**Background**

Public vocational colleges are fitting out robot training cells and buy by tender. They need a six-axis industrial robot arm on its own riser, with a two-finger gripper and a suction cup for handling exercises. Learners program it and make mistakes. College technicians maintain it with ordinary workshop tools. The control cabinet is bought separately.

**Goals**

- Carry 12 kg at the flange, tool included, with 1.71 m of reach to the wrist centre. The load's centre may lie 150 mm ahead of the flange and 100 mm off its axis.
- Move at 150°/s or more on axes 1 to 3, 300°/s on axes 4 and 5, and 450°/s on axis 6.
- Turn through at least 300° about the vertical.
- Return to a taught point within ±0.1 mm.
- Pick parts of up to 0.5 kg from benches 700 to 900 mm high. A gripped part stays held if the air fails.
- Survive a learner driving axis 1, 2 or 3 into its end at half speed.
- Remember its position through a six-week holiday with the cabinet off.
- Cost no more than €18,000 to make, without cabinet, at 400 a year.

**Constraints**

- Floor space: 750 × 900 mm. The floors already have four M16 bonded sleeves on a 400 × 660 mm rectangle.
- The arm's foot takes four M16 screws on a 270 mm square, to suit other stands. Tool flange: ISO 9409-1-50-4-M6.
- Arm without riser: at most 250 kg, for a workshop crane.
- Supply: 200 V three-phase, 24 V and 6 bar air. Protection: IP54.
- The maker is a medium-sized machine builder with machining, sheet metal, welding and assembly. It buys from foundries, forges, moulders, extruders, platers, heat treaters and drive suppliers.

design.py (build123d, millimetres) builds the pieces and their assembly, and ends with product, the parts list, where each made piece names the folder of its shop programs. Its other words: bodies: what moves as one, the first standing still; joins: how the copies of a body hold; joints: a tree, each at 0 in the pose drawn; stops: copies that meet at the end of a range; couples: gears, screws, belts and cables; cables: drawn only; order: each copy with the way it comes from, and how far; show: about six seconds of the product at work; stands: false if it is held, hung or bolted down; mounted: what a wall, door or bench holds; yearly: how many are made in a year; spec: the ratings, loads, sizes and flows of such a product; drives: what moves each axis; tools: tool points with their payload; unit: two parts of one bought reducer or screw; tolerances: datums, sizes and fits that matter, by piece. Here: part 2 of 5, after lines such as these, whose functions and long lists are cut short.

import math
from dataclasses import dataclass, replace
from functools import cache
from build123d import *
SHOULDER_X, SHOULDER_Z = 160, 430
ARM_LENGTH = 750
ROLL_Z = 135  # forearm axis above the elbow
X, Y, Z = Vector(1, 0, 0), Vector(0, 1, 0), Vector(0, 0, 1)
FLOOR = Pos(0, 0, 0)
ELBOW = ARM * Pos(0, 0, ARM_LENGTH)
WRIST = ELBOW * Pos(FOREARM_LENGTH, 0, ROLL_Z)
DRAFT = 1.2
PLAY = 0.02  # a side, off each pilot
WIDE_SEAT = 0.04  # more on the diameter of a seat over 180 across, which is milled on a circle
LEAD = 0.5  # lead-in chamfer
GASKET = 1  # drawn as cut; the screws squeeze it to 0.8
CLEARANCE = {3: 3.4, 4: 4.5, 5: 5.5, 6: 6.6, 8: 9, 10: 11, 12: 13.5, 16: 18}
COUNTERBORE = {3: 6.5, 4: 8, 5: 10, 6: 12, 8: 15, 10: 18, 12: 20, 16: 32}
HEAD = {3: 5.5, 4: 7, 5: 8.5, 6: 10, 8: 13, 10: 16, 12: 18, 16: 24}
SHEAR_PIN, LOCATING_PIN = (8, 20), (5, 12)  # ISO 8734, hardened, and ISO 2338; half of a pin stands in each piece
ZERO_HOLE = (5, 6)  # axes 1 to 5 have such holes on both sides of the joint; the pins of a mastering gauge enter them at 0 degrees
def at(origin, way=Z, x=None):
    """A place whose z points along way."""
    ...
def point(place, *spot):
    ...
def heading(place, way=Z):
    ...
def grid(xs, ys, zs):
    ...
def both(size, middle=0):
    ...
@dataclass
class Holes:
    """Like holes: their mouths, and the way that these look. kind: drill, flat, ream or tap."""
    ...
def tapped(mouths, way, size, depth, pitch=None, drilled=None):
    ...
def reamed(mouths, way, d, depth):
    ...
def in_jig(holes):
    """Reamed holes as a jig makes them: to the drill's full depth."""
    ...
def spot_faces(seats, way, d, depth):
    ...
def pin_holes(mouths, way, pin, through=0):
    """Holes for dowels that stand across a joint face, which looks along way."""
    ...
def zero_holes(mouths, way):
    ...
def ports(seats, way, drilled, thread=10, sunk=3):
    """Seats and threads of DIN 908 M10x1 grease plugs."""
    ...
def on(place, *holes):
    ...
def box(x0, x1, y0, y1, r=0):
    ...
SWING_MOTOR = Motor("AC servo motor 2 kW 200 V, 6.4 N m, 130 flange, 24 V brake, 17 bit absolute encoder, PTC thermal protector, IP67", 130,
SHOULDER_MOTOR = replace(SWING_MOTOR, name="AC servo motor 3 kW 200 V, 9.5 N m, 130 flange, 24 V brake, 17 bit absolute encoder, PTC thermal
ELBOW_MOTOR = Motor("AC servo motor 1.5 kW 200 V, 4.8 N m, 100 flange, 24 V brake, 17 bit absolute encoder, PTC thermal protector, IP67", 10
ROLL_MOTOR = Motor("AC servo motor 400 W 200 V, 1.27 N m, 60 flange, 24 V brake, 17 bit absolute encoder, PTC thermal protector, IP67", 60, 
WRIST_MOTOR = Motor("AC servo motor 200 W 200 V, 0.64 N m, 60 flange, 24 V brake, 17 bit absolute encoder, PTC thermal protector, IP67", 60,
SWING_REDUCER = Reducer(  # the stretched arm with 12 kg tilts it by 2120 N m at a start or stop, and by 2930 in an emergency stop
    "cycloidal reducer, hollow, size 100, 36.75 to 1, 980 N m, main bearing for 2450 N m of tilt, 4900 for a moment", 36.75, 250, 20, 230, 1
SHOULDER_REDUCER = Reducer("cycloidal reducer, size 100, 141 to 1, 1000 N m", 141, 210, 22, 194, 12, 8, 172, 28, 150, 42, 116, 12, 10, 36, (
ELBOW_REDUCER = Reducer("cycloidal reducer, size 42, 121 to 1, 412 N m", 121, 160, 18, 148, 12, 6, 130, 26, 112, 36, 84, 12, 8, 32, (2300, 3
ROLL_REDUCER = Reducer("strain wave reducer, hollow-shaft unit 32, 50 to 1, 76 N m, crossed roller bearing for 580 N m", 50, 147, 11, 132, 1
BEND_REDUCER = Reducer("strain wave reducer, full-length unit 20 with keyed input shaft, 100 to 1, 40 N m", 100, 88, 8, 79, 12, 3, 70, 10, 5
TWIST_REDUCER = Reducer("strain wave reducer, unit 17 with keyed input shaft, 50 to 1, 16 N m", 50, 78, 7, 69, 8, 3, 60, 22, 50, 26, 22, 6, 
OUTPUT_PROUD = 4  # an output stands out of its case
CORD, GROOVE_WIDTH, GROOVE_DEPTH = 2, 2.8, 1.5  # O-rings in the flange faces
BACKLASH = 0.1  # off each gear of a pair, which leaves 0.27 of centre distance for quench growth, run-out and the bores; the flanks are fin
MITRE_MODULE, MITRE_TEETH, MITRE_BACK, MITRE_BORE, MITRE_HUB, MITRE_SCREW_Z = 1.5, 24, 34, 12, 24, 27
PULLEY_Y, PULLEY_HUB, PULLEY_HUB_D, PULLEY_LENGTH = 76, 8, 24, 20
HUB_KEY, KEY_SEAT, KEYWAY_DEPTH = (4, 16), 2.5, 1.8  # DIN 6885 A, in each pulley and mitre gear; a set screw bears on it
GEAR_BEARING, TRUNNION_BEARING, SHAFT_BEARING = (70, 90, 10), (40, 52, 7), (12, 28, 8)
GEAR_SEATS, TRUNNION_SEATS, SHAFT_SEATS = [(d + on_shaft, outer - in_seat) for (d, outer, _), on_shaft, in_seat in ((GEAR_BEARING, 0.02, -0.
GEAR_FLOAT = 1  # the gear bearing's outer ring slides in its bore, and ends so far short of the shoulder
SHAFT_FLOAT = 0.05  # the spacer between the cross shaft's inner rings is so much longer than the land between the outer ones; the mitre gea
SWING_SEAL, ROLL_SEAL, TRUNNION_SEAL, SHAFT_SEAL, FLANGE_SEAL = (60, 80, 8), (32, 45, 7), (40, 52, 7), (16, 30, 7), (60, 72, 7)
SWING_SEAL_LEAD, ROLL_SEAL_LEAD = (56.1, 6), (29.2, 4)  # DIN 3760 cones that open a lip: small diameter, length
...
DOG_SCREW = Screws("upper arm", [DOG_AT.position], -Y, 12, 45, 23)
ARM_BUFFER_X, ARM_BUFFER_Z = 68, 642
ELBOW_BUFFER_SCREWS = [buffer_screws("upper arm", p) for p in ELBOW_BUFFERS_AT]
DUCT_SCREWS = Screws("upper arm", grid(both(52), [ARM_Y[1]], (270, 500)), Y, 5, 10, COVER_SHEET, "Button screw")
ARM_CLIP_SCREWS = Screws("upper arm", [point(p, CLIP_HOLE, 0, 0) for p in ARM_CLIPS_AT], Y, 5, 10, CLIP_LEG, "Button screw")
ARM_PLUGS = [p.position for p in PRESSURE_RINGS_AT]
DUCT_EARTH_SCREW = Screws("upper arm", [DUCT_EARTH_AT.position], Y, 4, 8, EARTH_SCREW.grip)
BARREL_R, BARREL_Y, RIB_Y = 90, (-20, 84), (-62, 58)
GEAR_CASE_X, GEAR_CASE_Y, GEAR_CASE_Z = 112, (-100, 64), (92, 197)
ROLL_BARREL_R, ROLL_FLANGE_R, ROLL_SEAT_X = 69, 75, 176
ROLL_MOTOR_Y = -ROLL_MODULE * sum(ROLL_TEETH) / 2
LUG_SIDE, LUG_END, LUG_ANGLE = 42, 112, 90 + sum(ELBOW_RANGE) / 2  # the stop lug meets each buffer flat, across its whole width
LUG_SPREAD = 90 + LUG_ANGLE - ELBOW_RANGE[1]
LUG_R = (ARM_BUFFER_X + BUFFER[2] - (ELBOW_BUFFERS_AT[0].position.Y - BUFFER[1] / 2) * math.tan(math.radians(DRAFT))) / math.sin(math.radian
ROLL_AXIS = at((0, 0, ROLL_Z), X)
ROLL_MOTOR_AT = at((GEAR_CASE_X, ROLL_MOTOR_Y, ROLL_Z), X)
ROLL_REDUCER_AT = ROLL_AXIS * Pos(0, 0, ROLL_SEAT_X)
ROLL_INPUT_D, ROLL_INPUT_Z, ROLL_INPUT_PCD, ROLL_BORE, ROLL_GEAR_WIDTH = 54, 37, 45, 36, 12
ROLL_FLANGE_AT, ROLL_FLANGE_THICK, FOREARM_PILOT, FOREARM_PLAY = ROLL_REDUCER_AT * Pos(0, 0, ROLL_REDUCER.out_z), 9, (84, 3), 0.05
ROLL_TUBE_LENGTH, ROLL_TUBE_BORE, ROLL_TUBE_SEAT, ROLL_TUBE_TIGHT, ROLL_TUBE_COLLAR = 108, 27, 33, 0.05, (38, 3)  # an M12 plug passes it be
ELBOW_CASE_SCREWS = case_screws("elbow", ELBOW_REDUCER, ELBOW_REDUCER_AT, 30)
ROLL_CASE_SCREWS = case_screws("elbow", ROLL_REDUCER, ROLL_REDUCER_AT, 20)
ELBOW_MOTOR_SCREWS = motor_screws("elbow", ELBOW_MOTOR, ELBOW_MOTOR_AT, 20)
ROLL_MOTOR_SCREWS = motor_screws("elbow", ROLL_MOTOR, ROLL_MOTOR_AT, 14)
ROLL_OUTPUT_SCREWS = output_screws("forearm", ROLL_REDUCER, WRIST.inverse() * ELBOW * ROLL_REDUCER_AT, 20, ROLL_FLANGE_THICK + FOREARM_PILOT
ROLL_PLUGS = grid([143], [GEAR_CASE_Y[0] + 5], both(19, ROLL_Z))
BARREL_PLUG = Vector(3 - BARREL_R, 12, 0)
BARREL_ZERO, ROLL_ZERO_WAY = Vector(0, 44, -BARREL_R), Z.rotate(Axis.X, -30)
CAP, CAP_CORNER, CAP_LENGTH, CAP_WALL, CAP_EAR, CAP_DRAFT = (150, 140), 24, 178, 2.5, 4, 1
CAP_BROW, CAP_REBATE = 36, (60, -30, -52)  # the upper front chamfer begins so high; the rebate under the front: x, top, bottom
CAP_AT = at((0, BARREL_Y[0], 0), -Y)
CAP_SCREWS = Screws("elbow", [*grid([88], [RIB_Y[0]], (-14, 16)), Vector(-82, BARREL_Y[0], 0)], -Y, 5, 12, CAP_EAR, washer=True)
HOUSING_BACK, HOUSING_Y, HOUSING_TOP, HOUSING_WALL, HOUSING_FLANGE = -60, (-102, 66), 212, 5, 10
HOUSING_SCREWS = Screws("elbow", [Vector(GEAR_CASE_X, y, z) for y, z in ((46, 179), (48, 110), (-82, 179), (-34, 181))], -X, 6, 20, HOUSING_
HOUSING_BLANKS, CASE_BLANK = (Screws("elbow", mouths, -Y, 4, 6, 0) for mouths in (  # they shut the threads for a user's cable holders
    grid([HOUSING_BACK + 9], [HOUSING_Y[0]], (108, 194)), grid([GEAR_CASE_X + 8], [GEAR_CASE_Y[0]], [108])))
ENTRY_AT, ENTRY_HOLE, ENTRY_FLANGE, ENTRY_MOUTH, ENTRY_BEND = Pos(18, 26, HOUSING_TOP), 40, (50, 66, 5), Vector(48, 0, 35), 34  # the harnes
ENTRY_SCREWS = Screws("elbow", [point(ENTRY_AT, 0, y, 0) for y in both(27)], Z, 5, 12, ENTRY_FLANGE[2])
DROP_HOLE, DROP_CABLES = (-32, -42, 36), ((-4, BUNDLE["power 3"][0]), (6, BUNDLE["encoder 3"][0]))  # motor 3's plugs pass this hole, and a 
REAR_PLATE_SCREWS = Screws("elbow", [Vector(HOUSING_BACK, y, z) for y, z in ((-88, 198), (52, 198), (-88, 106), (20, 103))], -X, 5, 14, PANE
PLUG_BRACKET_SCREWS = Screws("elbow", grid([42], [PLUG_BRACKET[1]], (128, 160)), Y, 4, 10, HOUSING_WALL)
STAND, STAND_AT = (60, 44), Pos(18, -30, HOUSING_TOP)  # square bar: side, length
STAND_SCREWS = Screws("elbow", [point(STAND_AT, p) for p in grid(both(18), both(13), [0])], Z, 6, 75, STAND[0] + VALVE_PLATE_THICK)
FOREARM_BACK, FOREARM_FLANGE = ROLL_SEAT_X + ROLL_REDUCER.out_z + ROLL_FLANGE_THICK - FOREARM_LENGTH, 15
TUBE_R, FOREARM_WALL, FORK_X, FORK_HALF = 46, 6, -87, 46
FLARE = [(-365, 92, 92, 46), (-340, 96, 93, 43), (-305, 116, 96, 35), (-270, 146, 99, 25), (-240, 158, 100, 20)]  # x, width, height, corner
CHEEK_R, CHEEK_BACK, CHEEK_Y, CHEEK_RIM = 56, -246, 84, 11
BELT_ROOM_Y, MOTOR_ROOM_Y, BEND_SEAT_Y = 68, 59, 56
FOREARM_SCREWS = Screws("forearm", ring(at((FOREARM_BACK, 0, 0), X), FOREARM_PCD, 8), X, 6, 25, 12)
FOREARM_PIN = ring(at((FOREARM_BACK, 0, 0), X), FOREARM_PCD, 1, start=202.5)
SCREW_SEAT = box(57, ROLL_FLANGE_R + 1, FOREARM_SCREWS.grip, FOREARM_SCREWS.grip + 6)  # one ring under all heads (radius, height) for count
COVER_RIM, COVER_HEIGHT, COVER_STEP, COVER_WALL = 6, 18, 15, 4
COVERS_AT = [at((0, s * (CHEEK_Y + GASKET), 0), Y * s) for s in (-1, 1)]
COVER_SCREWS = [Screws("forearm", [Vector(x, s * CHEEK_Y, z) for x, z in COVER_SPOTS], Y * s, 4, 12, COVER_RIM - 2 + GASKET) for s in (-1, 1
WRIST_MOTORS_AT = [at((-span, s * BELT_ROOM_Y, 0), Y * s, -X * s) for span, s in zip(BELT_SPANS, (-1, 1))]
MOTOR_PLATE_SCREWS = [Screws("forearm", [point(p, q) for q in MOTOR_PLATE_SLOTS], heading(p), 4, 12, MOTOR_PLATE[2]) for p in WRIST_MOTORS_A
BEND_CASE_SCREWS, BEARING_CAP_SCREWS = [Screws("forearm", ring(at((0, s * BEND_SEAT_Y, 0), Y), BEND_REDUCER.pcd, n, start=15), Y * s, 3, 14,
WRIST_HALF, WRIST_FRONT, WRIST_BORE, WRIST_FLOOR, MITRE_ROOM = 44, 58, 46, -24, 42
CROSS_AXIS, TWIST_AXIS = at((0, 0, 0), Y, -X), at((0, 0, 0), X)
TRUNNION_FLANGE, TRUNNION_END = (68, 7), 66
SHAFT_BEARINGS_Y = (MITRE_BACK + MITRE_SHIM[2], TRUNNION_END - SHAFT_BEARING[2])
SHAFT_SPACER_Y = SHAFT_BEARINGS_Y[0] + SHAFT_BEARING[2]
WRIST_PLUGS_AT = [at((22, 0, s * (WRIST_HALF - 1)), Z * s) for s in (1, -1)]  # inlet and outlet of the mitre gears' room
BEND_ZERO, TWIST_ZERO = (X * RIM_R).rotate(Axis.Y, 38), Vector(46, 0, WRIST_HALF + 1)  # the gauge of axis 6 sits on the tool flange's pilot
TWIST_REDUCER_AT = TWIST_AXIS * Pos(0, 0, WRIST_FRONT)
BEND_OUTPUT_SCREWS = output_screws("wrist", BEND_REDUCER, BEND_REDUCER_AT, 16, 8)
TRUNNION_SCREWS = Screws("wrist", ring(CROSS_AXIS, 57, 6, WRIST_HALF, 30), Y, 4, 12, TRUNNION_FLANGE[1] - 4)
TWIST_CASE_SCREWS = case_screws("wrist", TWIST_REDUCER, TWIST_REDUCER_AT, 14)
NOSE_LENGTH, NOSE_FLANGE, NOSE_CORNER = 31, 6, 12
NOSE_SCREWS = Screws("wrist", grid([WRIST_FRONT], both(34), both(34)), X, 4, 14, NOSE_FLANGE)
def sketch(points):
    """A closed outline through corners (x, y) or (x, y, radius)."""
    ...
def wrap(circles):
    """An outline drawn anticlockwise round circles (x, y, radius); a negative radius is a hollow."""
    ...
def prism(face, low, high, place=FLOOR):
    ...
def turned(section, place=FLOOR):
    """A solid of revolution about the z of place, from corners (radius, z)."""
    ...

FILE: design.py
def drafted(face, low, parting, high, rounds=(0, 0), place=FLOOR, draft=DRAFT):
    """A cast body: the outline lies on the parting and narrows both ways; rounds are the edge radii at low and high."""
    halves = []
    for end, r in zip((low, high), rounds):
        if end != parting:
            half = Solid.extrude(Pos(0, 0, parting) * face, Z * (end - parting))
            half = half.draft([f for f in half.faces() if abs(f.normal_at().Z) < 0.5], Plane((0, 0, parting), z_dir=Z * (end - parting)), draft)
            halves.append(half.fillet(r, half.faces().sort_by(Axis.Z)[-(end > parting)].edges()) if r else half)
    return place * (halves[0].fuse(halves[1]) if len(halves) > 1 else halves[0])


SIDE = Plane.XZ.location  # outlines seen from the robot's right: x, z


def sideways(face, y0, parting, y1, rounds=(0, 0), draft=DRAFT):
    return drafted(face, -y1, -parting, -y0, rounds[::-1], SIDE, draft)


def bore(place, *steps):
    """A stepped bore (diameter, depth) into the face at place, with a lead-in at each mouth."""
    section, z = [(0, 0)], 0
    for d, depth in steps:
        section += [(d / 2 + LEAD, -z), (d / 2, -z - LEAD), (d / 2, -depth)]
        z = depth
    return turned([*section, (0, -z)], place)


def cut(*shapes):
    add(list(shapes), mode=Mode.SUBTRACT)


def machine(bores=(), holes=()):
    for place, *steps in bores:
        cut(bore(place, *steps))
    for flat in (True, False):
        tools = [at(p, h.way) * tool for h in holes if (h.kind == "flat") == flat for tool in [turned(h.section())] for p in h.mouths]
        if tools:
            cut(*tools)


def blend(part, shape, radius):
    """Adds a cast body, with a fillet where it meets what is there."""
    add(shape)
    fillet(part.edges(Select.NEW), radius)


def fold(panel, thick, place=FLOOR):
    """Adds a flat of sheet, and the bend and the flat of each of its flanges."""
    openings = [sketch(w) for w in panel.windows] + [Pos(x, y) * Face(Wire.make_circle(d / 2)) for x, y, d in panel.holes]
    face = sketch(panel.outline)
    extrude(place * (face.cut(*openings) if openings else face), thick, heading(place))
    for child in panel.flanges:
        along = Vector(child.b) - Vector(child.a)
        edge = place * at(Vector(child.a), Z, along)
        radius = child.radius or thick
        height = thick + radius if child.angle > 0 else -radius
        revolve(edge * (Plane.XZ * sketch(box(0, along.length, 0, thick))), Axis(point(edge, 0, 0, height), heading(edge, X) * child.angle), abs(child.angle))
        fold(child, thick, edge * Pos(0, 0, height) * Rot(child.angle, 0, 0) * Pos(0, 0, -height))


def spur(module, teeth):
    """Involute teeth of 20 degrees, the first on +x."""
    pitch_r, angle = module * teeth / 2, math.radians(20)
    base_r, root_r, tip_r = pitch_r * math.cos(angle), pitch_r - 1.25 * module, pitch_r + module

    def flank(r, side, k):
        roll = math.acos(min(base_r / r, 1))
        half = (math.pi * module / 2 - BACKLASH) / (2 * pitch_r) + math.tan(angle) - angle - math.tan(roll) + roll
        return (X * r).rotate(Axis.Z, 360 * k / teeth + side * math.degrees(half))

    start, edges = max(base_r, root_r), []
    for k in range(teeth):
        for side in (-1, 1):
            edges.append(Edge.make_spline([flank(start + (tip_r - start) * f, side, k) for f in (0, 0.15, 0.4, 0.7, 1)]))
            if start > root_r:
                edges.append(Edge.make_line(flank(root_r, side, k), flank(start, side, k)))
        edges += [Edge.make_line(flank(tip_r, -1, k), flank(tip_r, 1, k)), Edge.make_line(flank(root_r, 1, k), flank(root_r, -1, k + 1))]
    return Face(Wire(edges))


def keyway(motor, low, high):
    return prism(sketch(box(0, motor.key_top() + 0.2, *both(motor.key / 2))), low, high)


def key(motor, low, high):
    return prism(sketch(box(0, motor.key_top(), *both(motor.key / 2 - 0.01))), low, high)


def hub_key(play=0):
    """A round-ended key: its underside is y = 0, and it lies along z."""
    return prism(wrap([(0, z, HUB_KEY[0] / 2 - play) for z in both((HUB_KEY[1] - HUB_KEY[0]) / 2)]), -HUB_KEY[0], 0, SIDE)


def key_place(shaft_d, z):
    return Pos(0, shaft_d / 2 - KEY_SEAT, z)


def hub_keyway(bore_d, length):
    return prism(sketch(box(*both(HUB_KEY[0] / 2), 0, bore_d / 2 + KEYWAY_DEPTH)), 0, length)


def rounded(spots, *radii):
    """The run of a cable, as points and directions, round the corners of a path; one radius serves for all corners."""
    spots = [Vector(p) for p in spots]
    ways = [(b - a).normalized() for a, b in zip(spots, spots[1:])]
    run = [(spots[0], ways[0])]
    for corner, a, b, r in zip(spots[1:], ways, ways[1:], radii * len(ways)):
        half = math.radians(a.get_angle(b)) / 2
        run += [(corner - a * r * math.tan(half), a), (corner + (b - a).normalized() * (r / math.cos(half) - r), (a + b).normalized()), (corner + b * r * math.tan(half), b)]
    return [*run, (spots[-1], ways[-1])]


def abreast(run, offset):
    """The run that starts so far beside another, and keeps beside it round each bend."""
    beside = []
    for (spot, way), (_, before) in zip(run, run[:1] + run):
        offset = offset - (before + way) * (offset.dot(way) / (1 + before.dot(way)))
        beside.append((spot + offset, way))
    return beside


def tube(bore_d, outer_d, length, lead=LEAD):
    a, b = bore_d / 2, outer_d / 2
    return [(a, 0), (b - lead, 0), (b, lead), (b, length - lead), (b - lead, length), (a, length)]


# ================================================================ castings
BASE_WELL = [(0, WELL_Z), (96, WELL_Z, 2), (97, DRUM_Z), (SKIRT_R + 3, DRUM_Z), (SKIRT_R + 4, NECK_Z + 3), (0, NECK_Z + 3)]


@cache
def base_skin():
    with BuildPart() as skin:
        add(turned([(0, FOOT_HEIGHT), (DRUM_R, FOOT_HEIGHT), (DRUM_R - 4, DRUM_Z - 20, 8), (SKIRT_R - 2, DRUM_Z + 3, 3), (SKIRT_R - 2.5, NECK_Z + 2), (0, NECK_Z + 2)]))
        blend(skin, drafted(sketch(box(BOX_FRONT - 20, -60, *both(104), 12)), FOOT_HEIGHT, FOOT_HEIGHT, NECK_Z, (0, 8)), 3)  # neck
        blend(skin, drafted(sketch(box(BOX_BACK - 30, BOX_FRONT, *both(BOX_HALF), 20)), FOOT_HEIGHT, FOOT_HEIGHT, BOX_Z, (0, 10)), 6)  # connector box
        add(drafted(sketch(box(BOX_BACK - 30, BOX_FRONT + 1, *both(BOX_HALF + 1), 21)), FOOT_HEIGHT, FOOT_HEIGHT, BOX_SEAM_Z))  # up to its seam
        add(drafted(sketch(box(*both(HATCH_HALF + 2), HATCH_Y - 20, -100, 12)), 0, FOOT_HEIGHT, HATCH_Z, (0, 6)))  # battery hatch
        add(drafted(sketch(box(*both(17), BASE_ZERO.Y, 4 - SKIRT_R, 3)), HATCH_Z - 2, HATCH_Z - 2, DRUM_Z - 1))  # zeroing pad
        add(drafted(sketch(box(*both(FOOT / 2), *both(FOOT / 2), 24)), 0, FOOT_HEIGHT, FOOT_HEIGHT))
        split(bisect_by=Plane.YZ.offset(BOX_BACK))
        split(bisect_by=Plane((0, HATCH_Y, 0), z_dir=Y))
        cut(turned(BASE_WELL), drafted(sketch(box(SWING_STOP_X + 8, -100, *both(SWING_SLOT[1] / 2 - 10), 6)), DRUM_Z, NECK_Z + 3, NECK_Z + 3))  # the neck keeps clear of the turning flange
    return skin.part


@cache
def base_room():
    inner = DRUM_R - BASE_WALL
    with BuildPart() as room:
        add(turned([(0, 0), (inner - 12, 0), (inner - 12, FOOT_HEIGHT - 4), (inner, FOOT_HEIGHT + 4, 6), (inner - 5, DECK_UNDER + 8, 10), (92, DECK_UNDER + 8, 4), (84, DECK_UNDER), (0, DECK_UNDER)]))
        add(drafted(sketch(box(BOX_FRONT - 30, -70, *both(94), 12)), FOOT_HEIGHT + BASE_WALL, 45, DECK_UNDER + 6, (6, 6)))
        add(drafted(sketch(box(BOX_BACK + 18, BOX_FRONT - BASE_WALL, *both(BOX_HALF - BASE_WALL), 14)), FOOT_HEIGHT + BASE_WALL - 1, 45, BOX_Z - BASE_WALL, (6, 6)))
        add(prism(sketch(box(*BOX_WINDOW, 10)), -30, -GASKET, CONNECTOR_PLATE_AT))
        add(prism(sketch(box(*HATCH_WINDOW, 6)), -60, -GASKET, HATCH_AT))
        cut(drafted(sketch(box(BOX_FRONT - BASE_WALL, SWING_STOP_X + SWING_SLOT[0] / 2 + BASE_WALL, *both(SWING_SLOT[1] / 2 + BASE_WALL), 6)), SWING_SLOT_Z - BASE_WALL, DECK_Z, DECK_Z, (3, 0)))  # floor of the stop's slot
        cut(prism(sketch([(70, DECK_UNDER + 1), (104, DECK_UNDER + 1), (DRUM_R, DECK_UNDER - 10), (DRUM_R, DECK_Z), (70, DECK_Z)]), *both(12, SUMP_PLUG.X), at((0, 0, 0), X)))  # rib round the grease way
    return room.part


SWING_STOP_POCKET = box(*both(SWING_SLOT[0] / 2), *both(SWING_SLOT[1] / 2), 6.5)  # the pads have room to bulge
BASE_BORES = [
    (Pos(0, 0, DRUM_Z), (SWING_REDUCER.body + 6, DRUM_Z - DECK_Z - DECK_PILOT), (SWING_REDUCER.out_d + WIDE_SEAT, DRUM_Z - DECK_Z), (SWING_SEAL[0], DRUM_Z + 1 - DECK_UNDER)),  # the first step clears the turning case
    (at((0, 0, DECK_UNDER), -Z), (SWING_SEAL[0] + 2 * GROOVE_WIDTH, GROOVE_DEPTH)),
]
BASE_HOLES = [
    FOOT_BOLTS.sunk(3), FOOT_BOLTS.clear(back=True), reamed(FOOT_DOWELS, -Z, 12, 14), tapped(JACK_HOLES, -Z, 8, FOOT_HEIGHT + 3), SWING_OUTPUT_SCREWS.clear(back=True), SWING_TUBE_SCREWS.threads(),
    CONNECTOR_PLATE_SCREWS.threads(), HOOD_SCREWS.threads(), HATCH_SCREWS.threads(), DECK_EARTH_SCREW.threads(),
    GUIDE_BOLT.sunk(9), replace(GUIDE_BOLT.clear(), d=GUIDE_HOLE, depth=GUIDE_BOLT.grip - SWING_SLOT[1] + 1), GUIDE_BOLT.threads(),
    *ports([SUMP_PLUG], Y, SUMP_PLUG.Y - SUMP_HOLE.Y, sunk=12), Holes([SUMP_HOLE], Z, 8, DECK_Z - SUMP_PLUG.Z), zero_holes([BASE_ZERO + X * x for x in both(9)], -Y),
    tapped(grid([-206], [-BOX_HALF - 1], (45, 90)), -Y, 8, 14),  # for a transport bracket
]


def make_base():
    with BuildPart() as base:
        add(base_skin())
        cut(base_room(), prism(sketch(SWING_STOP_POCKET), 0, NECK_Z + 1 - SWING_SLOT_Z, SWING_STOP_AT))
        machine(BASE_BORES, BASE_HOLES)
    return base.part


SHOULDER_AXIS = at((SHOULDER_X, 0, SHOULDER_Z), Y)


@cache
def turret_table():
    ear = EYES[1]
    outline = wrap([(0, 0, 134), (-160, -112, -34), (-ear.X, ear.Y, 27), (0, -420, -238), (ear.X, ear.Y, 27), (156, -118, -28), (GUSSET_FOOT - 10, -76, 13), (GUSSET_FOOT - 13, 70, 16)])
    with BuildPart() as table:
        add(drafted(outline, TABLE_UNDER, TURRET_PARTING, TABLE_Z, (0, 4)))
        add(drafted(sketch(box(*both(22, FAR_EYE.X), *both(22, FAR_EYE.Y), 10)), TABLE_UNDER, TURRET_PARTING, TABLE_Z))  # ear of the third eye
        add(turned([(0, SKIRT_Z), (SKIRT_R, SKIRT_Z), (SKIRT_R + 1, TABLE_UNDER), (0, TABLE_UNDER)]))  # skirt
        add(turned([(0, TABLE_Z), (102, TABLE_Z), (99, 250, 8), (56, 250, 4), (54, TURRET_BOSS_Z, 4), (0, TURRET_BOSS_Z)]))  # roof over the gears
        blend(table, drafted(sketch(box(*both(68), *both(68, SWING_MOTOR_Y), 12)), TABLE_Z, TABLE_Z, SWING_MOTOR_Z), 3)  # pad of motor 1
        blend(table, drafted(sketch(box(-94, 120, *both(29, SWING_MOTOR_Y), 12)), TABLE_Z - 8, TABLE_Z - 8, SWING_MOTOR_Z), 3)  # ledges for the guards
        add(turned([(0, TURRET_BOSS_Z), (CHIMNEY_R + 1, TURRET_BOSS_Z), (CHIMNEY_R, CHIMNEY_Z, 2), (0, CHIMNEY_Z)]))
        add(drafted(sketch(box(*both(13), TURRET_ZERO.Y, 6 - SKIRT_R, 3)), SKIRT_Z + 1, TABLE_UNDER, TABLE_UNDER))  # zeroing pad
        add(turned(box(0, GATE_D / 2, -8, 0), at(TURRET_GATE, Y)))
    return table.part


@cache
def turret_shoulder():
    recess_r, recess_y = RING_RECESS
    toe, heel, rear = point(FRONT_BUFFER_AT, -20, 0, 0), point(FRONT_BUFFER_AT, 28, 0, 0), SHOULDER_BUFFER_AT.position
    gusset = at((GUSSET_FOOT, 0, TABLE_Z), X) * Rot(GUSSET_LEAN, 0, 0)
    top = point(gusset, 0, GUSSET_LENGTH, -4)
    with BuildPart() as shoulder:
        add(turned([(0, recess_y), (recess_r - 3, recess_y, 4), (recess_r, RING_Y[0], 3), (RING_R, RING_Y[0], 6), (RING_R, RING_Y[1]), (0, RING_Y[1])], SHOULDER_AXIS))
        blend(shoulder, prism(sketch(box(*both(SHOULDER_PAD / 2), *both(SHOULDER_PAD / 2), 4)), SHOULDER_MOTOR_Y, recess_y + 1, SHOULDER_AXIS), 3)  # pad of motor 2
        add(turned([(0, 10), (92, 10, 4), (96, recess_y + 1), (0, recess_y + 1)], SHOULDER_AXIS))  # back of the reducer's room
        blend(shoulder, prism(sketch([(rear.X - 24, TABLE_Z - 6), (GUSSET_FOOT - 10, TABLE_Z - 6), (top.X, top.Z), (SHOULDER_X, rear.Z - 2), (rear.X - 20, rear.Z - 2)]), -RING_Y[1], -WEB_Y, SIDE), 6)  # web
        add(drafted(sketch([(-90, -8), (RING_Y[1], -8), (RING_Y[1], GUSSET_LENGTH), (-30, GUSSET_LENGTH, 10)]), -GUSSET_THICK, 0, 0, place=gusset))
        blend(shoulder, prism(sketch([(RING_Y[1], TABLE_Z - 6), (RING_Y[1], 350), (RING_Y[0] + 8, 350), (-20, TABLE_Z - 6)]), 76, 90, at((0, 0, 0), X)), 3)  # rear rib
        add(prism(sketch([(rear.X - 22, rear.Z - 34, 6), (rear.X + 22, rear.Z - 34, 6), (rear.X + 22, rear.Z), (rear.X - 22, rear.Z)]), -RING_Y[1], -STOP_Y, SIDE))  # seat of the buffer
        add(prism(sketch([(toe.X, TURRET_PARTING), (toe.X, toe.Z), (heel.X, heel.Z), (GUSSET_FOOT - 15, TABLE_Z - 1), (GUSSET_FOOT - 15, TURRET_PARTING)]), -RING_Y[1], -STOP_Y, SIDE))  # seat of the front buffer
        add(prism(sketch(box(*both(18, RING_ZERO.Y), *both(13, RING_ZERO.Z), 4)), RING_ZERO.X - 11, RING_ZERO.X, at((0, 0, 0), X)))  # zeroing pad
        add(prism(sketch(box(*both(16), *both(12), 4)), -14, 2, at(RING_PLUG, X)))  # boss of the grease plug
        for turn in (0, -90):  # ribs across the recess
            add(prism(sketch(box(SHOULDER_PAD / 2 - 2, recess_r + 4, *both(5), 2)), RING_Y[0] - 2, recess_y + 1, SHOULDER_AXIS * Rot(0, 0, turn)))
        add(prism(sketch(box(*both(13), *both(14, 64), 4)), RING_R - 6, RING_R + 2, Pos(SHOULDER_X, 0, SHOULDER_Z) * Rot(0, 35, 0)))  # pad on the crown
        add(prism(sketch(box(-93, -70, -98, -75, 3)), RING_Y[0] + 8, RING_Y[0] + 32, SHOULDER_AXIS))  # lug behind the crown
    return shoulder.part


def ring_channel():
    distance, angle, r = RING_CHANNEL
    floor, end = SHOULDER_SEAT_Y - SHOULDER_REDUCER.depth - 4, RING_PLUG.Y + 7
    return turned([(0, floor), (r, floor, 5), (r, end, 5), (0, end)], SHOULDER_AXIS * Rot(0, 0, -angle) * Pos(distance, 0, 0))


TURRET_ROOM = [(0, SKIRT_Z), (GEAR_ROOM_R, SKIRT_Z), (GEAR_ROOM_R, GEAR_ROOM_Z, 4), (0, GEAR_ROOM_Z)]
TURRET_BORES = [
    (at((0, 0, SKIRT_Z), -Z), (SWING_REDUCER.body + WIDE_SEAT, SWING_REDUCER.depth + 1)),
    (at((0, 0, GEAR_ROOM_Z), -Z), *((d, z - GEAR_ROOM_Z) for d, z in (
        (GEAR_SEATS[1], GEAR_BEARING_Z + GEAR_BEARING[2] + GEAR_FLOAT), (SWING_SEAL[1], SWING_SEAL_Z), (SWING_BORE, DECK_UNDER + SWING_TUBE_LENGTH + 3), (CABLE_CLAMP[0], CHIMNEY_Z + 1)))),
    (Pos(SWING_MOTOR_AT.position), (SWING_MOTOR.spigot, SWING_MOTOR.pilot + 2), (56, 91)),
    (at((SHOULDER_X, RING_Y[1], SHOULDER_Z), Y), (SHOULDER_REDUCER.od + 4, RING_Y[1] - SHOULDER_SEAT_Y), (SHOULDER_REDUCER.body, RING_Y[1] - SHOULDER_SEAT_Y + SHOULDER_REDUCER.depth + 2)),
    (at(SHOULDER_MOTOR_AT.position, -Y), (SHOULDER_MOTOR.spigot, 28)),
]

TURRET_HOLES = [
    SWING_CASE_SCREWS.threads(), SWING_DOG_SCREWS.threads(), SWING_MOTOR_SCREWS.threads(), SWING_GUARD_SCREWS.threads(), BRACKET_SCREWS.threads(),
    SHOULDER_CASE_SCREWS.threads(), SHOULDER_MOTOR_SCREWS.threads(), GUARD_TAB_SCREW.threads(), SHOULDER_BUFFER_SCREWS.threads(), FRONT_BUFFER_SCREWS.threads(), CLIP_PLATE_SCREWS.threads(),
    spot_faces([*EYES, FAR_EYE], Z, 32, 3), tapped([*EYES, FAR_EYE], Z, 12, 33), *ports([RING_PLUG], X, 48), *ports([RECESS_PLUG], -Y, 15, 13), *ports([ROOF_PLUG], Z, 15, 13),
    pin_holes(SWING_DOG_PINS, -Z, SHEAR_PIN), zero_holes([TURRET_ZERO], -Y), zero_holes([RING_ZERO], X), Holes([CLAMP_PEG_AT + Z * CHIMNEY_Z], Z, CLAMP_PEG[0], CLAMP_PEG[1] + 2),
    tapped([point(SHOULDER_AXIS, 0, 0, 31) + RING_HOLE_WAY * RING_R], RING_HOLE_WAY, 8, 12),  # for a cable holder
]


def make_turret():
    with BuildPart() as turret:
        add(turret_table())
        add(turret_shoulder())
        cut(turned(TURRET_ROOM), ring_channel())
        machine(TURRET_BORES, TURRET_HOLES)
    return turret.part


def arm_outline():
    flank = [(ARM_HALF + 600, 290, -600), (ARM_HALF + 200, 668, -200)]
    return wrap([(0, 0, ARM_HUB_R), *flank, (0, ARM_LENGTH, ARM_HEAD_R), *((-x, z, r) for x, z, r in flank[::-1])])


ARM_PADS = [(ARM_HUB_R + 2, 2), (ARM_HALF + 6, 235)]  # zeroing pad and clamp pad on the front edge: x, z
ARM_BOSSES = [(68, 112), (0, 148)]  # beside the hub: x, z


def arm_pockets():
    return [turned([(0, floor), (r - 3, floor, 8), (r + 1, ARM_HUB_Y + 25), (0, ARM_HUB_Y + 25)], at((0, 0, z), Y)) for z, r, floor in ARM_POCKETS]


@cache
def upper_arm_skin():
    with BuildPart() as skin:
        add(sideways(arm_outline(), ARM_PARTING, ARM_PARTING, ARM_Y[1], (0, 9)))
        split(bisect_by=ARM_TAPER)
        add(sideways(arm_outline(), ARM_Y[0], ARM_PARTING, ARM_HEAD_Y, (7, 8)))
        add(turned([(0, ARM_Y[1] - 12), (ARM_HUB_R - 4, ARM_Y[1] - 12), (ARM_HUB_R - 6, ARM_HUB_Y, 5), (0, ARM_HUB_Y)], at((0, 0, 0), Y)))
        for x, z in ARM_PADS:
            add(sideways(sketch(box(x - 14, x, *both(16, z), 3)), ARM_PARTING - 11, ARM_PARTING, ARM_PARTING + 13))
        add(sideways(sketch(box(*both(18), *both(11, ARM_BUFFER_Z), 5)), ARM_Y[0] - 2, ARM_Y[0], ARM_Y[0]))  # zeroing pad of axis 3
        add(sideways(sketch(box(ARM_HEAD_R - 10, ARM_HEAD_R + 3, *both(7, ARM_LENGTH + 17), 3)), ARM_Y[0] + 10, ARM_PARTING, ARM_PARTING))  # pad on the head
        for x, z in ARM_BOSSES:
            add(turned([(0, -4), (8, -4), (7, 2, 1), (0, 2)], at((x, ARM_Y[0], z), -Y)))
        add(turned([(0, -1), (DOG_BOSS[0] / 2 + 1, -1), (DOG_BOSS[0] / 2, DOG_BOSS[1], 2), (0, DOG_BOSS[1])], at((0, ARM_Y[0], DOG_R), -Y)))  # collar round the dog
        add(turned(box(0, GATE_D / 2, -8, 0), at(ARM_GATE, -Z)))
        cut(*arm_pockets())
    return skin.part


@cache
def upper_arm_room():
    """Its ends follow the rims of hub and head, so that the pockets' floors can feed the walls round them."""
    shank, neck = ARM_HALF - ARM_WALL, ARM_HALF - ARM_BUFFER_WALL
    side = [(72, 100, 10), (shank + 100, 254, -100), (shank - 30, 588, 30), (neck + 30, 626, -30), (neck - 10, 668, 10)]
    outline = wrap([(0, 0, -ARM_HUB_R), *side, (0, ARM_LENGTH, -ARM_HEAD_R), *((-x, z, r) for x, z, r in side[::-1])])
    with BuildPart() as room:
        add(sideways(outline, ARM_Y[0] + ARM_WALL, ARM_PARTING, ARM_Y[1] - ARM_WALL - 2, (5, 5)))
        split(bisect_by=ARM_TAPER.offset(ARM_WALL + 2))
        cut(turned([(0, 6), (32, 6), (30, -7, 3), (14, -8, 4), (13, -36, 4), (0, -36)], DOG_AT))  # boss behind the dog
        for z in ARM_WINDOWS:
            add(prism(sketch(box(*both(24), *both(45, z), 24)), -ARM_Y[1], -ARM_PARTING, SIDE))
        add(prism(Face(Wire.make_circle(ARM_HOLE_D / 2)), ARM_Y[0], ARM_PARTING, at((0, 0, ARM_LENGTH / 2), Y)))
    return room.part


ARM_BORES = [
    (at((0, ARM_Y[0], z), -Y), (unit.body + 4, seat + unit.out_z - OUTPUT_PROUD + 1.6 - ARM_Y[0]), (unit.out_d, seat + unit.out_z - ARM_Y[0]))
    for z, unit, seat in ((0, SHOULDER_REDUCER, SHOULDER_SEAT_Y), (ARM_LENGTH, ELBOW_REDUCER, ELBOW_SEAT_Y))
]
ARM_BUFFER_SEATS, ARM_SEAT_Y = [box(*both(15, s * (ARM_BUFFER_X + 15)), *both(31, ARM_BUFFER_Z), 10) for s in (1, -1)], 111
ARM_HOLES = [
    *(spot_faces([p], Y, d + 2, 3) for p, (_, d) in zip(ARM_PLUGS, PRESSURE_RINGS)), SHOULDER_OUTPUT_SCREWS.clear(back=True), ELBOW_OUTPUT_SCREWS.clear(back=True), in_jig(pin_holes(OUTPUT_PINS, -Y, SHEAR_PIN)),
    spot_faces([DOG_AT.position], -Y, DOG_D + 0.1, DOG_SEAT + DOG_BOSS[1] + 1), DOG_SCREW.threads(), *(s.threads(ARM_WALL + 2) for s in (DUCT_SCREWS, ARM_CLIP_SCREWS, DUCT_EARTH_SCREW)),
    *(s.threads() for s in ELBOW_BUFFER_SCREWS), *ports(ARM_PLUGS, Y, 21, sunk=0),
    in_jig(zero_holes(grid([ARM_PADS[0][0]], [ARM_PARTING], both(7, ARM_PADS[0][1])), X)), tapped(grid([ARM_PADS[1][0]], [ARM_PARTING], [ARM_PADS[1][1]]), X, 10, 16),
    in_jig(zero_holes(grid(both(9), [ARM_Y[0] - 2], [ARM_BUFFER_Z]), -Y)),
]


def make_upper_arm():
    with BuildPart() as arm:
        add(upper_arm_skin())
        cut(upper_arm_room(), *(prism(sketch(seat), -ARM_SEAT_Y, 0, SIDE) for seat in ARM_BUFFER_SEATS))
        machine(ARM_BORES, ARM_HOLES)
    return arm.part


def cap_outline(grow=0):
    x, z, c, (step, top, bottom) = CAP[0] / 2, CAP[1] / 2, CAP_CORNER, CAP_REBATE
    rebate = [(step + abs(bottom) - z, -z, 8), (step, bottom, 8), (step, top, 3)]
    rim = sketch(rebate + [(u, v, 8) for u, v in ((x, top), (x, CAP_BROW), (x - c, z), (c - x, z), (-x, z - c), (-x, c - z), (c - x, -z))])
    return Face(rim.outer_wire().offset_2d(grow)) if grow else rim


@cache
def elbow_skin():
    apex, a, b = ((X * length).rotate(Axis.Z, LUG_ANGLE + turn) for length, turn in ((LUG_R, 0), (LUG_SIDE, -LUG_SPREAD), (LUG_SIDE, LUG_SPREAD)))
    with BuildPart() as skin:
        add(turned([(0, GEAR_CASE_X + 14), (ROLL_BARREL_R - 2, GEAR_CASE_X + 15, 6), (ROLL_BARREL_R, ROLL_SEAT_X - 24, 20), (ROLL_REDUCER.od / 2, ROLL_SEAT_X - 12, 10), (ROLL_REDUCER.od / 2, ROLL_SEAT_X), (0, ROLL_SEAT_X)], ROLL_AXIS))
        add(sideways(sketch(box(GEAR_CASE_X - 30, GEAR_CASE_X + 22, *GEAR_CASE_Z, 11)), GEAR_CASE_Y[0], 0, GEAR_CASE_Y[1], (8, 8)))  # flange for the motor housing
        add(sideways(sketch(box(GEAR_CASE_X - 30, 166, *both(41, ROLL_Z), 16)), GEAR_CASE_Y[0] + 3, 0, 0, (10, 0)))  # bulge over the pinion
        split(bisect_by=Plane.YZ.offset(GEAR_CASE_X))
        add(sideways(sketch([(77, -44, 7), (102, -44, 7), (102, 0, 14), (172, 86, 7), (150, 112, 7), (GEAR_CASE_X + 4, 112, 7), (GEAR_CASE_X + 4, 90, 3), (30, 90, 7), (30, 73, 7), (52, 73, 9), (77, 48, 9)]), RIB_Y[0], 0, RIB_Y[1], (5, 5)))  # rib
        add(sideways(sketch([(38, 60), (70, -36), (88, -36), (88, 82), (38, 82)]), BARREL_Y[0], 0, RIB_Y[1]))  # its root on the barrel
        add(turned([(0, BARREL_Y[0]), (BARREL_R - 0.5, BARREL_Y[0]), (BARREL_R, 0), (BARREL_R - 1.5, BARREL_Y[1]), (0, BARREL_Y[1])], at((0, 0, 0), Y)))
        add(sideways(sketch([(p.X, p.Y, 6) for p in (apex, apex + a, apex + a + b, apex + b)]), 0, 0, LUG_END, (0, 2)))  # stop lug
    return skin.part


def rib_pocket():
    return sideways(sketch([(96, 8, 6), (141, 63, 6), (85, 63, 6)]), RIB_Y[0] + 14, BARREL_Y[1] + 30, BARREL_Y[1] + 30, (2, 0), 0.6)


@cache
def elbow_room():
    with BuildPart() as room:
        add(prism(wrap([(0, 0, 42), (ROLL_MOTOR_Y, 0, 28)]), GEAR_CASE_X + 12, 154, ROLL_AXIS))
        fillet(room.edges().filter_by(Plane.YZ), 3)
    return room.part


HOUSING_SEAT = box(GEAR_CASE_Y[0] - 5, LUG_END + 3, GEAR_CASE_Z[0] - 1, GEAR_CASE_Z[1] + 5)
ELBOW_BORES = [
    (at((0, BARREL_Y[1], 0), Y), (ELBOW_REDUCER.od + 3, BARREL_Y[1] - ELBOW_SEAT_Y), (ELBOW_REDUCER.body, BARREL_Y[1] - ELBOW_SEAT_Y + ELBOW_REDUCER.depth + 2)),
    (CAP_AT, (ELBOW_MOTOR.spigot, 49)),
    (ROLL_REDUCER_AT, (ROLL_REDUCER.body, ROLL_REDUCER.depth + 1)),
    (at((GEAR_CASE_X, 0, ROLL_Z), -X), (ROLL_SEAL[1], ROLL_SEAL[2]), (ROLL_BORE, 13)),
    (at(ROLL_MOTOR_AT.position, -X), (ROLL_MOTOR.spigot, 13)),
]
ELBOW_HOLES = [
    *(s.threads() for s in (ELBOW_CASE_SCREWS, ROLL_CASE_SCREWS, ELBOW_MOTOR_SCREWS, ROLL_MOTOR_SCREWS, CAP_SCREWS, HOUSING_SCREWS, CASE_BLANK)), *ports(ROLL_PLUGS, -Y, 22), *ports([BARREL_PLUG], -X, 49),
    in_jig(zero_holes([BARREL_ZERO], -Z)), in_jig(zero_holes([point(ROLL_REDUCER_AT, 0, 0, -6) + ROLL_ZERO_WAY * ROLL_REDUCER.od / 2], ROLL_ZERO_WAY)),
]


def make_elbow_housing():
    with BuildPart() as elbow:
        add(elbow_skin())
        cut(elbow_room(), rib_pocket(), prism(sketch(HOUSING_SEAT), GEAR_CASE_X - 10, GEAR_CASE_X, at((0, 0, 0), X)))
        machine(ELBOW_BORES, ELBOW_HOLES)
    return elbow.part


def housing_outline(inset, back, front):
    low, high = GEAR_CASE_Z[0] + inset, GEAR_CASE_Z[1] + 1 - inset
    return sketch([(back, low, 12), (front, low, 12), (front, high, 12), (84, high, 20), (54, HOUSING_TOP - 2 - inset, 20), (back, HOUSING_TOP - 2 - inset, 12)])


@cache
def motor_housing_skin():
    with BuildPart() as skin:
        add(sideways(housing_outline(0, HOUSING_BACK - 30, GEAR_CASE_X + 30), HOUSING_Y[0], 0, HOUSING_Y[1], (9, 9)))
        add(sideways(sketch(box(-40, 98, 104, 186, 14)), HOUSING_Y[0] - 10, HOUSING_Y[0], HOUSING_Y[0], (3, 0), 40))  # raised side panel
        add(prism(sketch(box(*both(STAND[0] / 2 + 1), -26, 90, 4)), -6, 0, STAND_AT))  # pad for the valve stand and the conduit elbow
        split(bisect_by=Plane.YZ.offset(HOUSING_BACK))
        split(bisect_by=Plane.YZ.offset(GEAR_CASE_X), keep=Keep.BOTTOM)
    return skin.part


HOUSING_MOUTH = [(-92, 102, 4), (30, 102, 8), (30, 168, 8), (-44, 168, 2), (-44, 177, 4), (-72, 177, 4), (-72, 168, 2), (-92, 168, 4)]  # passes over motor 4


@cache
def motor_housing_room():
    with BuildPart() as room:
        add(sideways(housing_outline(HOUSING_WALL, HOUSING_BACK - 30, GEAR_CASE_X + 30), HOUSING_Y[0] + HOUSING_WALL, 0, HOUSING_Y[1] - HOUSING_WALL, (4, 4)))
        add(sideways(sketch(box(-36, 94, 108, 182, 14)), HOUSING_Y[0] - 10 + HOUSING_WALL, HOUSING_Y[0] + HOUSING_WALL, HOUSING_Y[0] + HOUSING_WALL, draft=40))
        split(bisect_by=Plane.YZ.offset(HOUSING_BACK))
        split(bisect_by=Plane.YZ.offset(GEAR_CASE_X - HOUSING_FLANGE), keep=Keep.BOTTOM)
        cut(*(prism(sketch(box(*both(11), *both(11), 5)), 0, 16, at(p, X)) for p in REAR_PLATE_SCREWS.mouths))  # screw bosses
        add(prism(sketch(HOUSING_MOUTH), GEAR_CASE_X - HOUSING_FLANGE, GEAR_CASE_X, at((0, 0, 0), X)))
    return room.part


HOUSING_HOLES = [
    HOUSING_SCREWS.sunk(2.5), HOUSING_SCREWS.clear(back=True), HOUSING_BLANKS.threads(), REAR_PLATE_SCREWS.threads(), STAND_SCREWS.threads(HOUSING_WALL + 3), ENTRY_SCREWS.threads(HOUSING_WALL + 3),
    Holes([ENTRY_AT.position], Z, ENTRY_HOLE, HOUSING_WALL + 4, "flat"), Holes([Vector(*DROP_HOLE[:2], GEAR_CASE_Z[0])], -Z, DROP_HOLE[2], HOUSING_WALL + 3, "flat"), PLUG_BRACKET_SCREWS.clear(),
]


def make_motor_housing():
    with BuildPart() as housing:
        add(motor_housing_skin())
        cut(motor_housing_room())
        machine(holes=HOUSING_HOLES)
    return housing.part


def cheek_outline(inset=0, corner=10):
    r = CHEEK_R - inset
    return [(CHEEK_BACK + inset, -r, corner), (r, -r, r), (r, r, r), (CHEEK_BACK + inset, r, corner)]


def flare_section(x, width, height, corner, wall):
    """Eight edges, so that the round tube runs into the rounded box edge for edge."""
    a, b, r = width / 2 - wall, height / 2 - wall, corner - wall
    if a == b == r:
        stations = [q + step for q in (180, 270, 360, 450) for step in (2, 88)] + [542]
        edges = [Edge.make_three_point_arc(*((X * r).rotate(Axis.Z, t) for t in (p, (p + q) / 2, q))) for p, q in zip(stations, stations[1:])]
        return at((x, 0, 0), X) * Face(Wire(edges))
    return at((x, 0, 0), X) * sketch(box(-a, a, -b, b, r))


def forearm_trunk(wall, back, front):
    sections = [flare_section(*row, wall) for row in FLARE]
    with BuildPart() as trunk:
        loft(sections)
        extrude(sections[0], FLARE[0][0] - back, -X)
        extrude(sections[-1], front - FLARE[-1][0], X)
    return trunk.part


@cache
def forearm_skin():
    with BuildPart() as skin:
        add(forearm_trunk(0, FOREARM_BACK + 40, FORK_X))
        add(turned([(0, 0), (ROLL_FLANGE_R, 0), (ROLL_FLANGE_R, FOREARM_FLANGE - 1, 2), (TUBE_R, FOREARM_FLANGE, 10), (TUBE_R, 40), (0, 40)], at((FOREARM_BACK, 0, 0), X)))
        for low in (-CHEEK_Y, FORK_HALF):
            cheek = prism(sketch(cheek_outline()), low, low + CHEEK_Y - FORK_HALF, SIDE)
            add(cheek.fillet(4, cheek.faces().sort_by(Axis.Y)[-(low > 0)].edges()))
    return skin.part


MOTOR_WINDOW = [(-33, -31, 5), (33, -31, 5), (33, 31, 5), (16, 31, 3), (16, 41, 5), (-16, 41, 5), (-16, 31, 3), (-33, 31, 5)]  # milled; a motor passes with its plugs in


@cache
def forearm_room():
    with BuildPart() as room:
        add(forearm_trunk(FOREARM_WALL, FOREARM_BACK, FORK_X - FOREARM_WALL + 1))
        for side in (Y, -Y):
            split(bisect_by=Plane(side * -MOTOR_ROOM_Y, z_dir=side))
    return room.part


FOREARM_BORES = [
    (at((FOREARM_BACK, 0, 0), -X), (FOREARM_PILOT[0], FOREARM_PILOT[1] + ROLL_REDUCER.out_screw + 1)),
    *((at((0, s * BELT_ROOM_Y, 0), Y * s), (BEND_REDUCER.od + 0.6, BELT_ROOM_Y - BEND_SEAT_Y), (BEND_REDUCER.body, BELT_ROOM_Y - FORK_HALF + 1)) for s in (-1, 1)),
]
FOREARM_HOLES = [
    FOREARM_SCREWS.clear(back=True), BEND_CASE_SCREWS.threads(), BEARING_CAP_SCREWS.threads(), *(s.threads() for s in COVER_SCREWS), *(s.threads(BELT_ROOM_Y - MOTOR_ROOM_Y) for s in MOTOR_PLATE_SCREWS),
    in_jig(pin_holes(FOREARM_PIN, -X, LOCATING_PIN, FOREARM_SCREWS.grip)), reamed([BEND_ZERO + Y * CHEEK_Y], Y, ZERO_HOLE[0], CHEEK_Y - FORK_HALF + 1),
]


def make_forearm():
    with BuildPart() as forearm:
        add(forearm_skin())
        cut(forearm_room(), turned(SCREW_SEAT, at((FOREARM_BACK, 0, 0), X)))
        cut(*(prism(sketch(cheek_outline(CHEEK_RIM)), BELT_ROOM_Y - CHEEK_Y - GASKET, 0, place) for place in COVERS_AT))  # belt rooms
        cut(*(prism(sketch(MOTOR_WINDOW), MOTOR_ROOM_Y - BELT_ROOM_Y - 1, 0, place) for place in WRIST_MOTORS_AT))
        machine(FOREARM_BORES, FOREARM_HOLES)
    return forearm.part


def wrist_cover_room():
    return drafted(sketch(cheek_outline(COVER_STEP + COVER_WALL - 1, 12)), 0, 0, COVER_HEIGHT - COVER_WALL, (0, 3), draft=12)


@cache
def wrist_cover_skin():
    with BuildPart() as skin:
        add(drafted(sketch(cheek_outline()), 0, 0, COVER_RIM, (0, 1)))
        blend(skin, drafted(sketch(cheek_outline(COVER_STEP, 14)), 3, 3, COVER_HEIGHT, (0, 4), draft=12), 3)
        cut(wrist_cover_room())
    return skin.part


COVER_HOLES = on(COVERS_AT[0], COVER_SCREWS[0].sunk(3), COVER_SCREWS[0].clear())


def make_wrist_cover():
    with BuildPart() as cover:
        add(wrist_cover_skin())
        machine(holes=COVER_HOLES)
    return cover.part


@cache
def wrist_body_skin():
    half = WRIST_HALF + 1
    with BuildPart() as skin:
        add(sideways(sketch([(-half, -half, half), (WRIST_FRONT + 30, -half, 20), (WRIST_FRONT + 30, half, 20), (-half, half, half)]), -WRIST_HALF, 0, WRIST_HALF, (NOSE_CORNER, NOSE_CORNER)))
        split(bisect_by=Plane.YZ.offset(WRIST_FRONT), keep=Keep.BOTTOM)
    return skin.part


BEND_OUTPUT_DEPTH = WRIST_HALF + BEND_OUTPUT_SCREWS.mouths[0].Y
WRIST_BORES = [
    (at((0, -WRIST_HALF, 0), -Y), (BEND_REDUCER.body + 2, BEND_OUTPUT_DEPTH - OUTPUT_PROUD + 1), (BEND_REDUCER.out_d, BEND_OUTPUT_DEPTH)),
    (at((0, WRIST_HALF, 0), Y), (WRIST_BORE, WRIST_HALF - WRIST_FLOOR)),
    (TWIST_REDUCER_AT, (TWIST_REDUCER.body, TWIST_REDUCER.depth + 1), (MITRE_ROOM, WRIST_FRONT - 8)),
]
WRIST_HOLES = [
    BEND_OUTPUT_SCREWS.clear(back=True), TRUNNION_SCREWS.threads(), TWIST_CASE_SCREWS.threads(), NOSE_SCREWS.threads(),
    *(h for p in WRIST_PLUGS_AT for h in ports([p.position], heading(p), 25)), zero_holes([BEND_ZERO + Y * WRIST_HALF], Y), zero_holes([TWIST_ZERO], Z),
]


def make_wrist_body():
    with BuildPart() as body:
        add(wrist_body_skin())
        machine(WRIST_BORES, WRIST_HOLES)
    return body.part


# ================================================================ turned pieces, as sections (radius, z) unless they are outside
def lathe_part(section, holes=()):
    with BuildPart() as part:
        revolve(Plane.XZ * sketch(section), Axis.Z)
        machine(holes=holes)
    return part.part


def lead_in(d, z, way, inside=False):
    """The chamfered start of a diameter, from its end face at z, running the given way."""
    return [(d / 2 + (LEAD if inside else -LEAD), z), (d / 2, z + way * LEAD)]


def lead_out(d, z, way, inside=False):
    return lead_in(d, z, -way, inside)[::-1]


POST_SHOULDER = POST_LENGTH - POST_SPIGOT[1]
POST = [(CLEARANCE[16] / 2, 0), *lead_in(POST_D, 0, 1), (POST_D / 2, POST_SHOULDER), (POST_SPIGOT[0] / 2, POST_SHOULDER), *lead_out(POST_SPIGOT[0], POST_LENGTH, 1), (CLEARANCE[16] / 2, POST_LENGTH)]
POST_HOLES = [in_jig(pin_holes([POST_PIN + Z * z], way, SHEAR_PIN)) for z, way in ((0, -Z), (POST_LENGTH, Z))]
SWING_TUBE = [
    *lead_out(SWING_TUBE_BORE, -SWING_TUBE_FLANGE[1], -1, True), *lead_in(SWING_TUBE_FLANGE[0], -SWING_TUBE_FLANGE[1], 1), (SWING_TUBE_FLANGE[0] / 2, 0), (SWING_SEAL[0] / 2 - PLAY, 0),
    (SWING_SEAL[0] / 2 - PLAY, SWING_TUBE_LENGTH - SWING_SEAL_LEAD[1]), (SWING_SEAL_LEAD[0] / 2, SWING_TUBE_LENGTH), (SWING_TUBE_BORE / 2, SWING_TUBE_LENGTH),
]
TUBE_BUSH = [
    (BUSH_BORE / 2, 0), (BUSH_BORE / 2 + 1.5, -5), (BUSH_BORE / 2 + 5, -BUSH_MOUTH[1]), *lead_in(BUSH_MOUTH[0], -BUSH_MOUTH[1], 1), (BUSH_MOUTH[0] / 2, 0),
    ((SWING_TUBE_BORE + BUSH_TIGHT) / 2, 0), *lead_out(SWING_TUBE_BORE + BUSH_TIGHT, BUSH_LENGTH, 1), *lead_in(BUSH_BORE, BUSH_LENGTH, -1, True),
]
SWING_TUBE_HOLES = on(SWING_TUBE_AT, SWING_TUBE_SCREWS.clear())
ROLL_TUBE_STEP, ROLL_TUBE_END = ROLL_TUBE_LENGTH - ROLL_OUTPUT_SCREWS.grip, ROLL_TUBE_LENGTH + ROLL_TUBE_COLLAR[1]
ROLL_TUBE = [  # pressed into the roll flange up to its collar
    *lead_out(ROLL_TUBE_BORE, 0, -1, True), (ROLL_SEAL_LEAD[0] / 2, 0), (ROLL_SEAL[0] / 2, ROLL_SEAL_LEAD[1]), (ROLL_SEAL[0] / 2, ROLL_TUBE_STEP),
    ((ROLL_TUBE_SEAT + ROLL_TUBE_TIGHT) / 2, ROLL_TUBE_STEP + 1), ((ROLL_TUBE_SEAT + ROLL_TUBE_TIGHT) / 2, ROLL_TUBE_LENGTH),
    (ROLL_TUBE_COLLAR[0] / 2, ROLL_TUBE_LENGTH), *lead_out(ROLL_TUBE_COLLAR[0], ROLL_TUBE_END, 1), *lead_in(ROLL_TUBE_BORE, ROLL_TUBE_END, -1, True),
]
DOG_HOLE_R, DOG_SINK_R = CLEARANCE[DOG_SCREW.size] / 2, COUNTERBORE[DOG_SCREW.size] / 2
DOG = [(DOG_HOLE_R, 0), *lead_in(DOG_D, 0, 1), (DOG_D / 2, DOG_LENGTH - 2), (DOG_D / 2 - 2, DOG_LENGTH), (DOG_SINK_R, DOG_LENGTH), (DOG_SINK_R, DOG_SCREW.grip), (DOG_HOLE_R, DOG_SCREW.grip)]
ROLL_SKIRT_R, ROLL_SKIRT_Z = (ROLL_REDUCER.pcd + HEAD[ROLL_REDUCER.screw]) / 2 + 1, ROLL_REDUCER.flange + 1 - ROLL_REDUCER.out_z  # covers the heads of the case screws
ROLL_FLANGE = [
    (ROLL_TUBE_SEAT / 2, 0), (ROLL_REDUCER.out_d / 2, 0), *lead_out(ROLL_REDUCER.out_d, -3, -1, True), (ROLL_REDUCER.body / 2 + 1, -3), (ROLL_REDUCER.body / 2 + 1, -7),
    (ROLL_SKIRT_R, -7), (ROLL_SKIRT_R, ROLL_SKIRT_Z), *lead_in(2 * ROLL_FLANGE_R, ROLL_SKIRT_Z, 1), *lead_out(2 * ROLL_FLANGE_R, ROLL_FLANGE_THICK, 1),
    (FOREARM_PILOT[0] / 2 - FOREARM_PLAY, ROLL_FLANGE_THICK), *lead_out(FOREARM_PILOT[0] - 2 * FOREARM_PLAY, ROLL_OUTPUT_SCREWS.grip, 1), *lead_in(ROLL_TUBE_SEAT, ROLL_OUTPUT_SCREWS.grip, -1, True),
]
ROLL_FLANGE_HOLES = on(
    WRIST.inverse() * ELBOW * ROLL_FLANGE_AT, ROLL_OUTPUT_SCREWS.clear(), FOREARM_SCREWS.threads(ROLL_FLANGE_THICK + 7), in_jig(pin_holes(FOREARM_PIN, X, LOCATING_PIN)),
    in_jig(zero_holes([X * (FOREARM_BACK - 8) + ROLL_ZERO_WAY * ROLL_FLANGE_R], ROLL_ZERO_WAY)),
)

JOURNAL_Y, TRUNNION_BEARING_Y = WRIST_HALF + TRUNNION_FLANGE[1], TRUNNION_END - TRUNNION_BEARING[2]
TRUNNION = [
    *lead_out(SHAFT_SEATS[1], SHAFT_BEARINGS_Y[0], -1, True), *lead_in(WRIST_BORE - 2 * PLAY, SHAFT_BEARINGS_Y[0], 1), (WRIST_BORE / 2 - PLAY, WRIST_HALF), (TRUNNION_FLANGE[0] / 2, WRIST_HALF),
    *lead_out(TRUNNION_FLANGE[0], JOURNAL_Y, 1), (TRUNNION_SEATS[0] / 2, JOURNAL_Y), *lead_out(TRUNNION_SEATS[0], TRUNNION_END, 1), *lead_in(SHAFT_SEATS[1], TRUNNION_END, -1, True),
    (SHAFT_SEATS[1] / 2, SHAFT_BEARINGS_Y[1] - SHAFT_FLOAT), (12, SHAFT_BEARINGS_Y[1] - SHAFT_FLOAT), (12, SHAFT_SPACER_Y), (SHAFT_SEATS[1] / 2, SHAFT_SPACER_Y),
]
TRUNNION_HOLES = on(CROSS_AXIS, TRUNNION_SCREWS.sunk(TRUNNION_SCREWS.size), TRUNNION_SCREWS.clear())
CAP_MOUTH_Y, CAP_SEAL_Y = TRUNNION_BEARING_Y - TRUNNION_SEAL[2], TRUNNION_END + 2
BEARING_CAP = [  # one bore takes the bearing, and in front of it the seal that runs on the trunnion
    *lead_out(TRUNNION_SEATS[1], CAP_MOUTH_Y, -1, True), *lead_in(BEND_REDUCER.body - 2 * PLAY, CAP_MOUTH_Y, 1), (BEND_REDUCER.body / 2 - PLAY, BEND_SEAT_Y), (BEND_REDUCER.od / 2, BEND_SEAT_Y),
    *lead_out(BEND_REDUCER.od, BEND_SEAT_Y + BEND_REDUCER.flange, 1), (32, BEND_SEAT_Y + BEND_REDUCER.flange), *lead_out(64, CAP_SEAL_Y + SHAFT_SEAL[2], 1), *lead_in(SHAFT_SEAL[1], CAP_SEAL_Y + SHAFT_SEAL[2], -1, True),
    (SHAFT_SEAL[1] / 2, CAP_SEAL_Y), (12, CAP_SEAL_Y), (12, TRUNNION_END + 1), (24, TRUNNION_END + 1), (24, TRUNNION_END), (TRUNNION_SEATS[1] / 2, TRUNNION_END),
]
BEARING_CAP_HOLES = on(CROSS_AXIS, BEARING_CAP_SCREWS.clear())
CROSS_SHAFT = [
    (0, 16), *lead_in(MITRE_BORE - 0.02, 16, 1), (MITRE_BORE / 2 - 0.01, MITRE_BACK), (SHAFT_SEATS[0] / 2, MITRE_BACK + LEAD), (SHAFT_SEATS[0] / 2, TRUNNION_END), (SHAFT_SEAL[0] / 2, TRUNNION_END), *lead_out(SHAFT_SEAL[0], PULLEY_Y, 1),
    (WRIST_MOTOR.shaft / 2 - 0.01, PULLEY_Y), *lead_out(WRIST_MOTOR.shaft - 0.02, PULLEY_Y + PULLEY_LENGTH, 1), (0, PULLEY_Y + PULLEY_LENGTH),
]
SHAFT_SPACER = tube(SHAFT_BEARING[0] + 0.1, SHAFT_SEAL[0], SHAFT_BEARINGS_Y[1] - SHAFT_SPACER_Y, 0.3)
MITRE_KEY_Z, PULLEY_KEY_Y = MITRE_BACK - 1 - HUB_KEY[1] / 2, PULLEY_Y + 1 + HUB_KEY[1] / 2
SHAFT_KEYS_AT = [key_place(MITRE_BORE, MITRE_KEY_Z), key_place(WRIST_MOTOR.shaft, PULLEY_KEY_Y)]
NOSE_R = WRIST_HALF - 0.5
NOSE = [
    *lead_out(TWIST_REDUCER.od + 0.1, 0, -1, True), (59, 0), (59, NOSE_FLANGE), (NOSE_R, NOSE_FLANGE), (NOSE_R, 15), (NOSE_R - 1.5, 16.5), (39, NOSE_LENGTH - 1), (38, NOSE_LENGTH),
    *lead_in(FLANGE_SEAL[1], NOSE_LENGTH, -1, True), (FLANGE_SEAL[1] / 2, NOSE_LENGTH - FLANGE_SEAL[2]), (32, NOSE_LENGTH - FLANGE_SEAL[2]), (32, 11), (TWIST_REDUCER.od / 2 + 0.05, 11),
]
NOSE_OUTLINE = box(*both(WRIST_HALF), *both(WRIST_HALF), NOSE_CORNER)
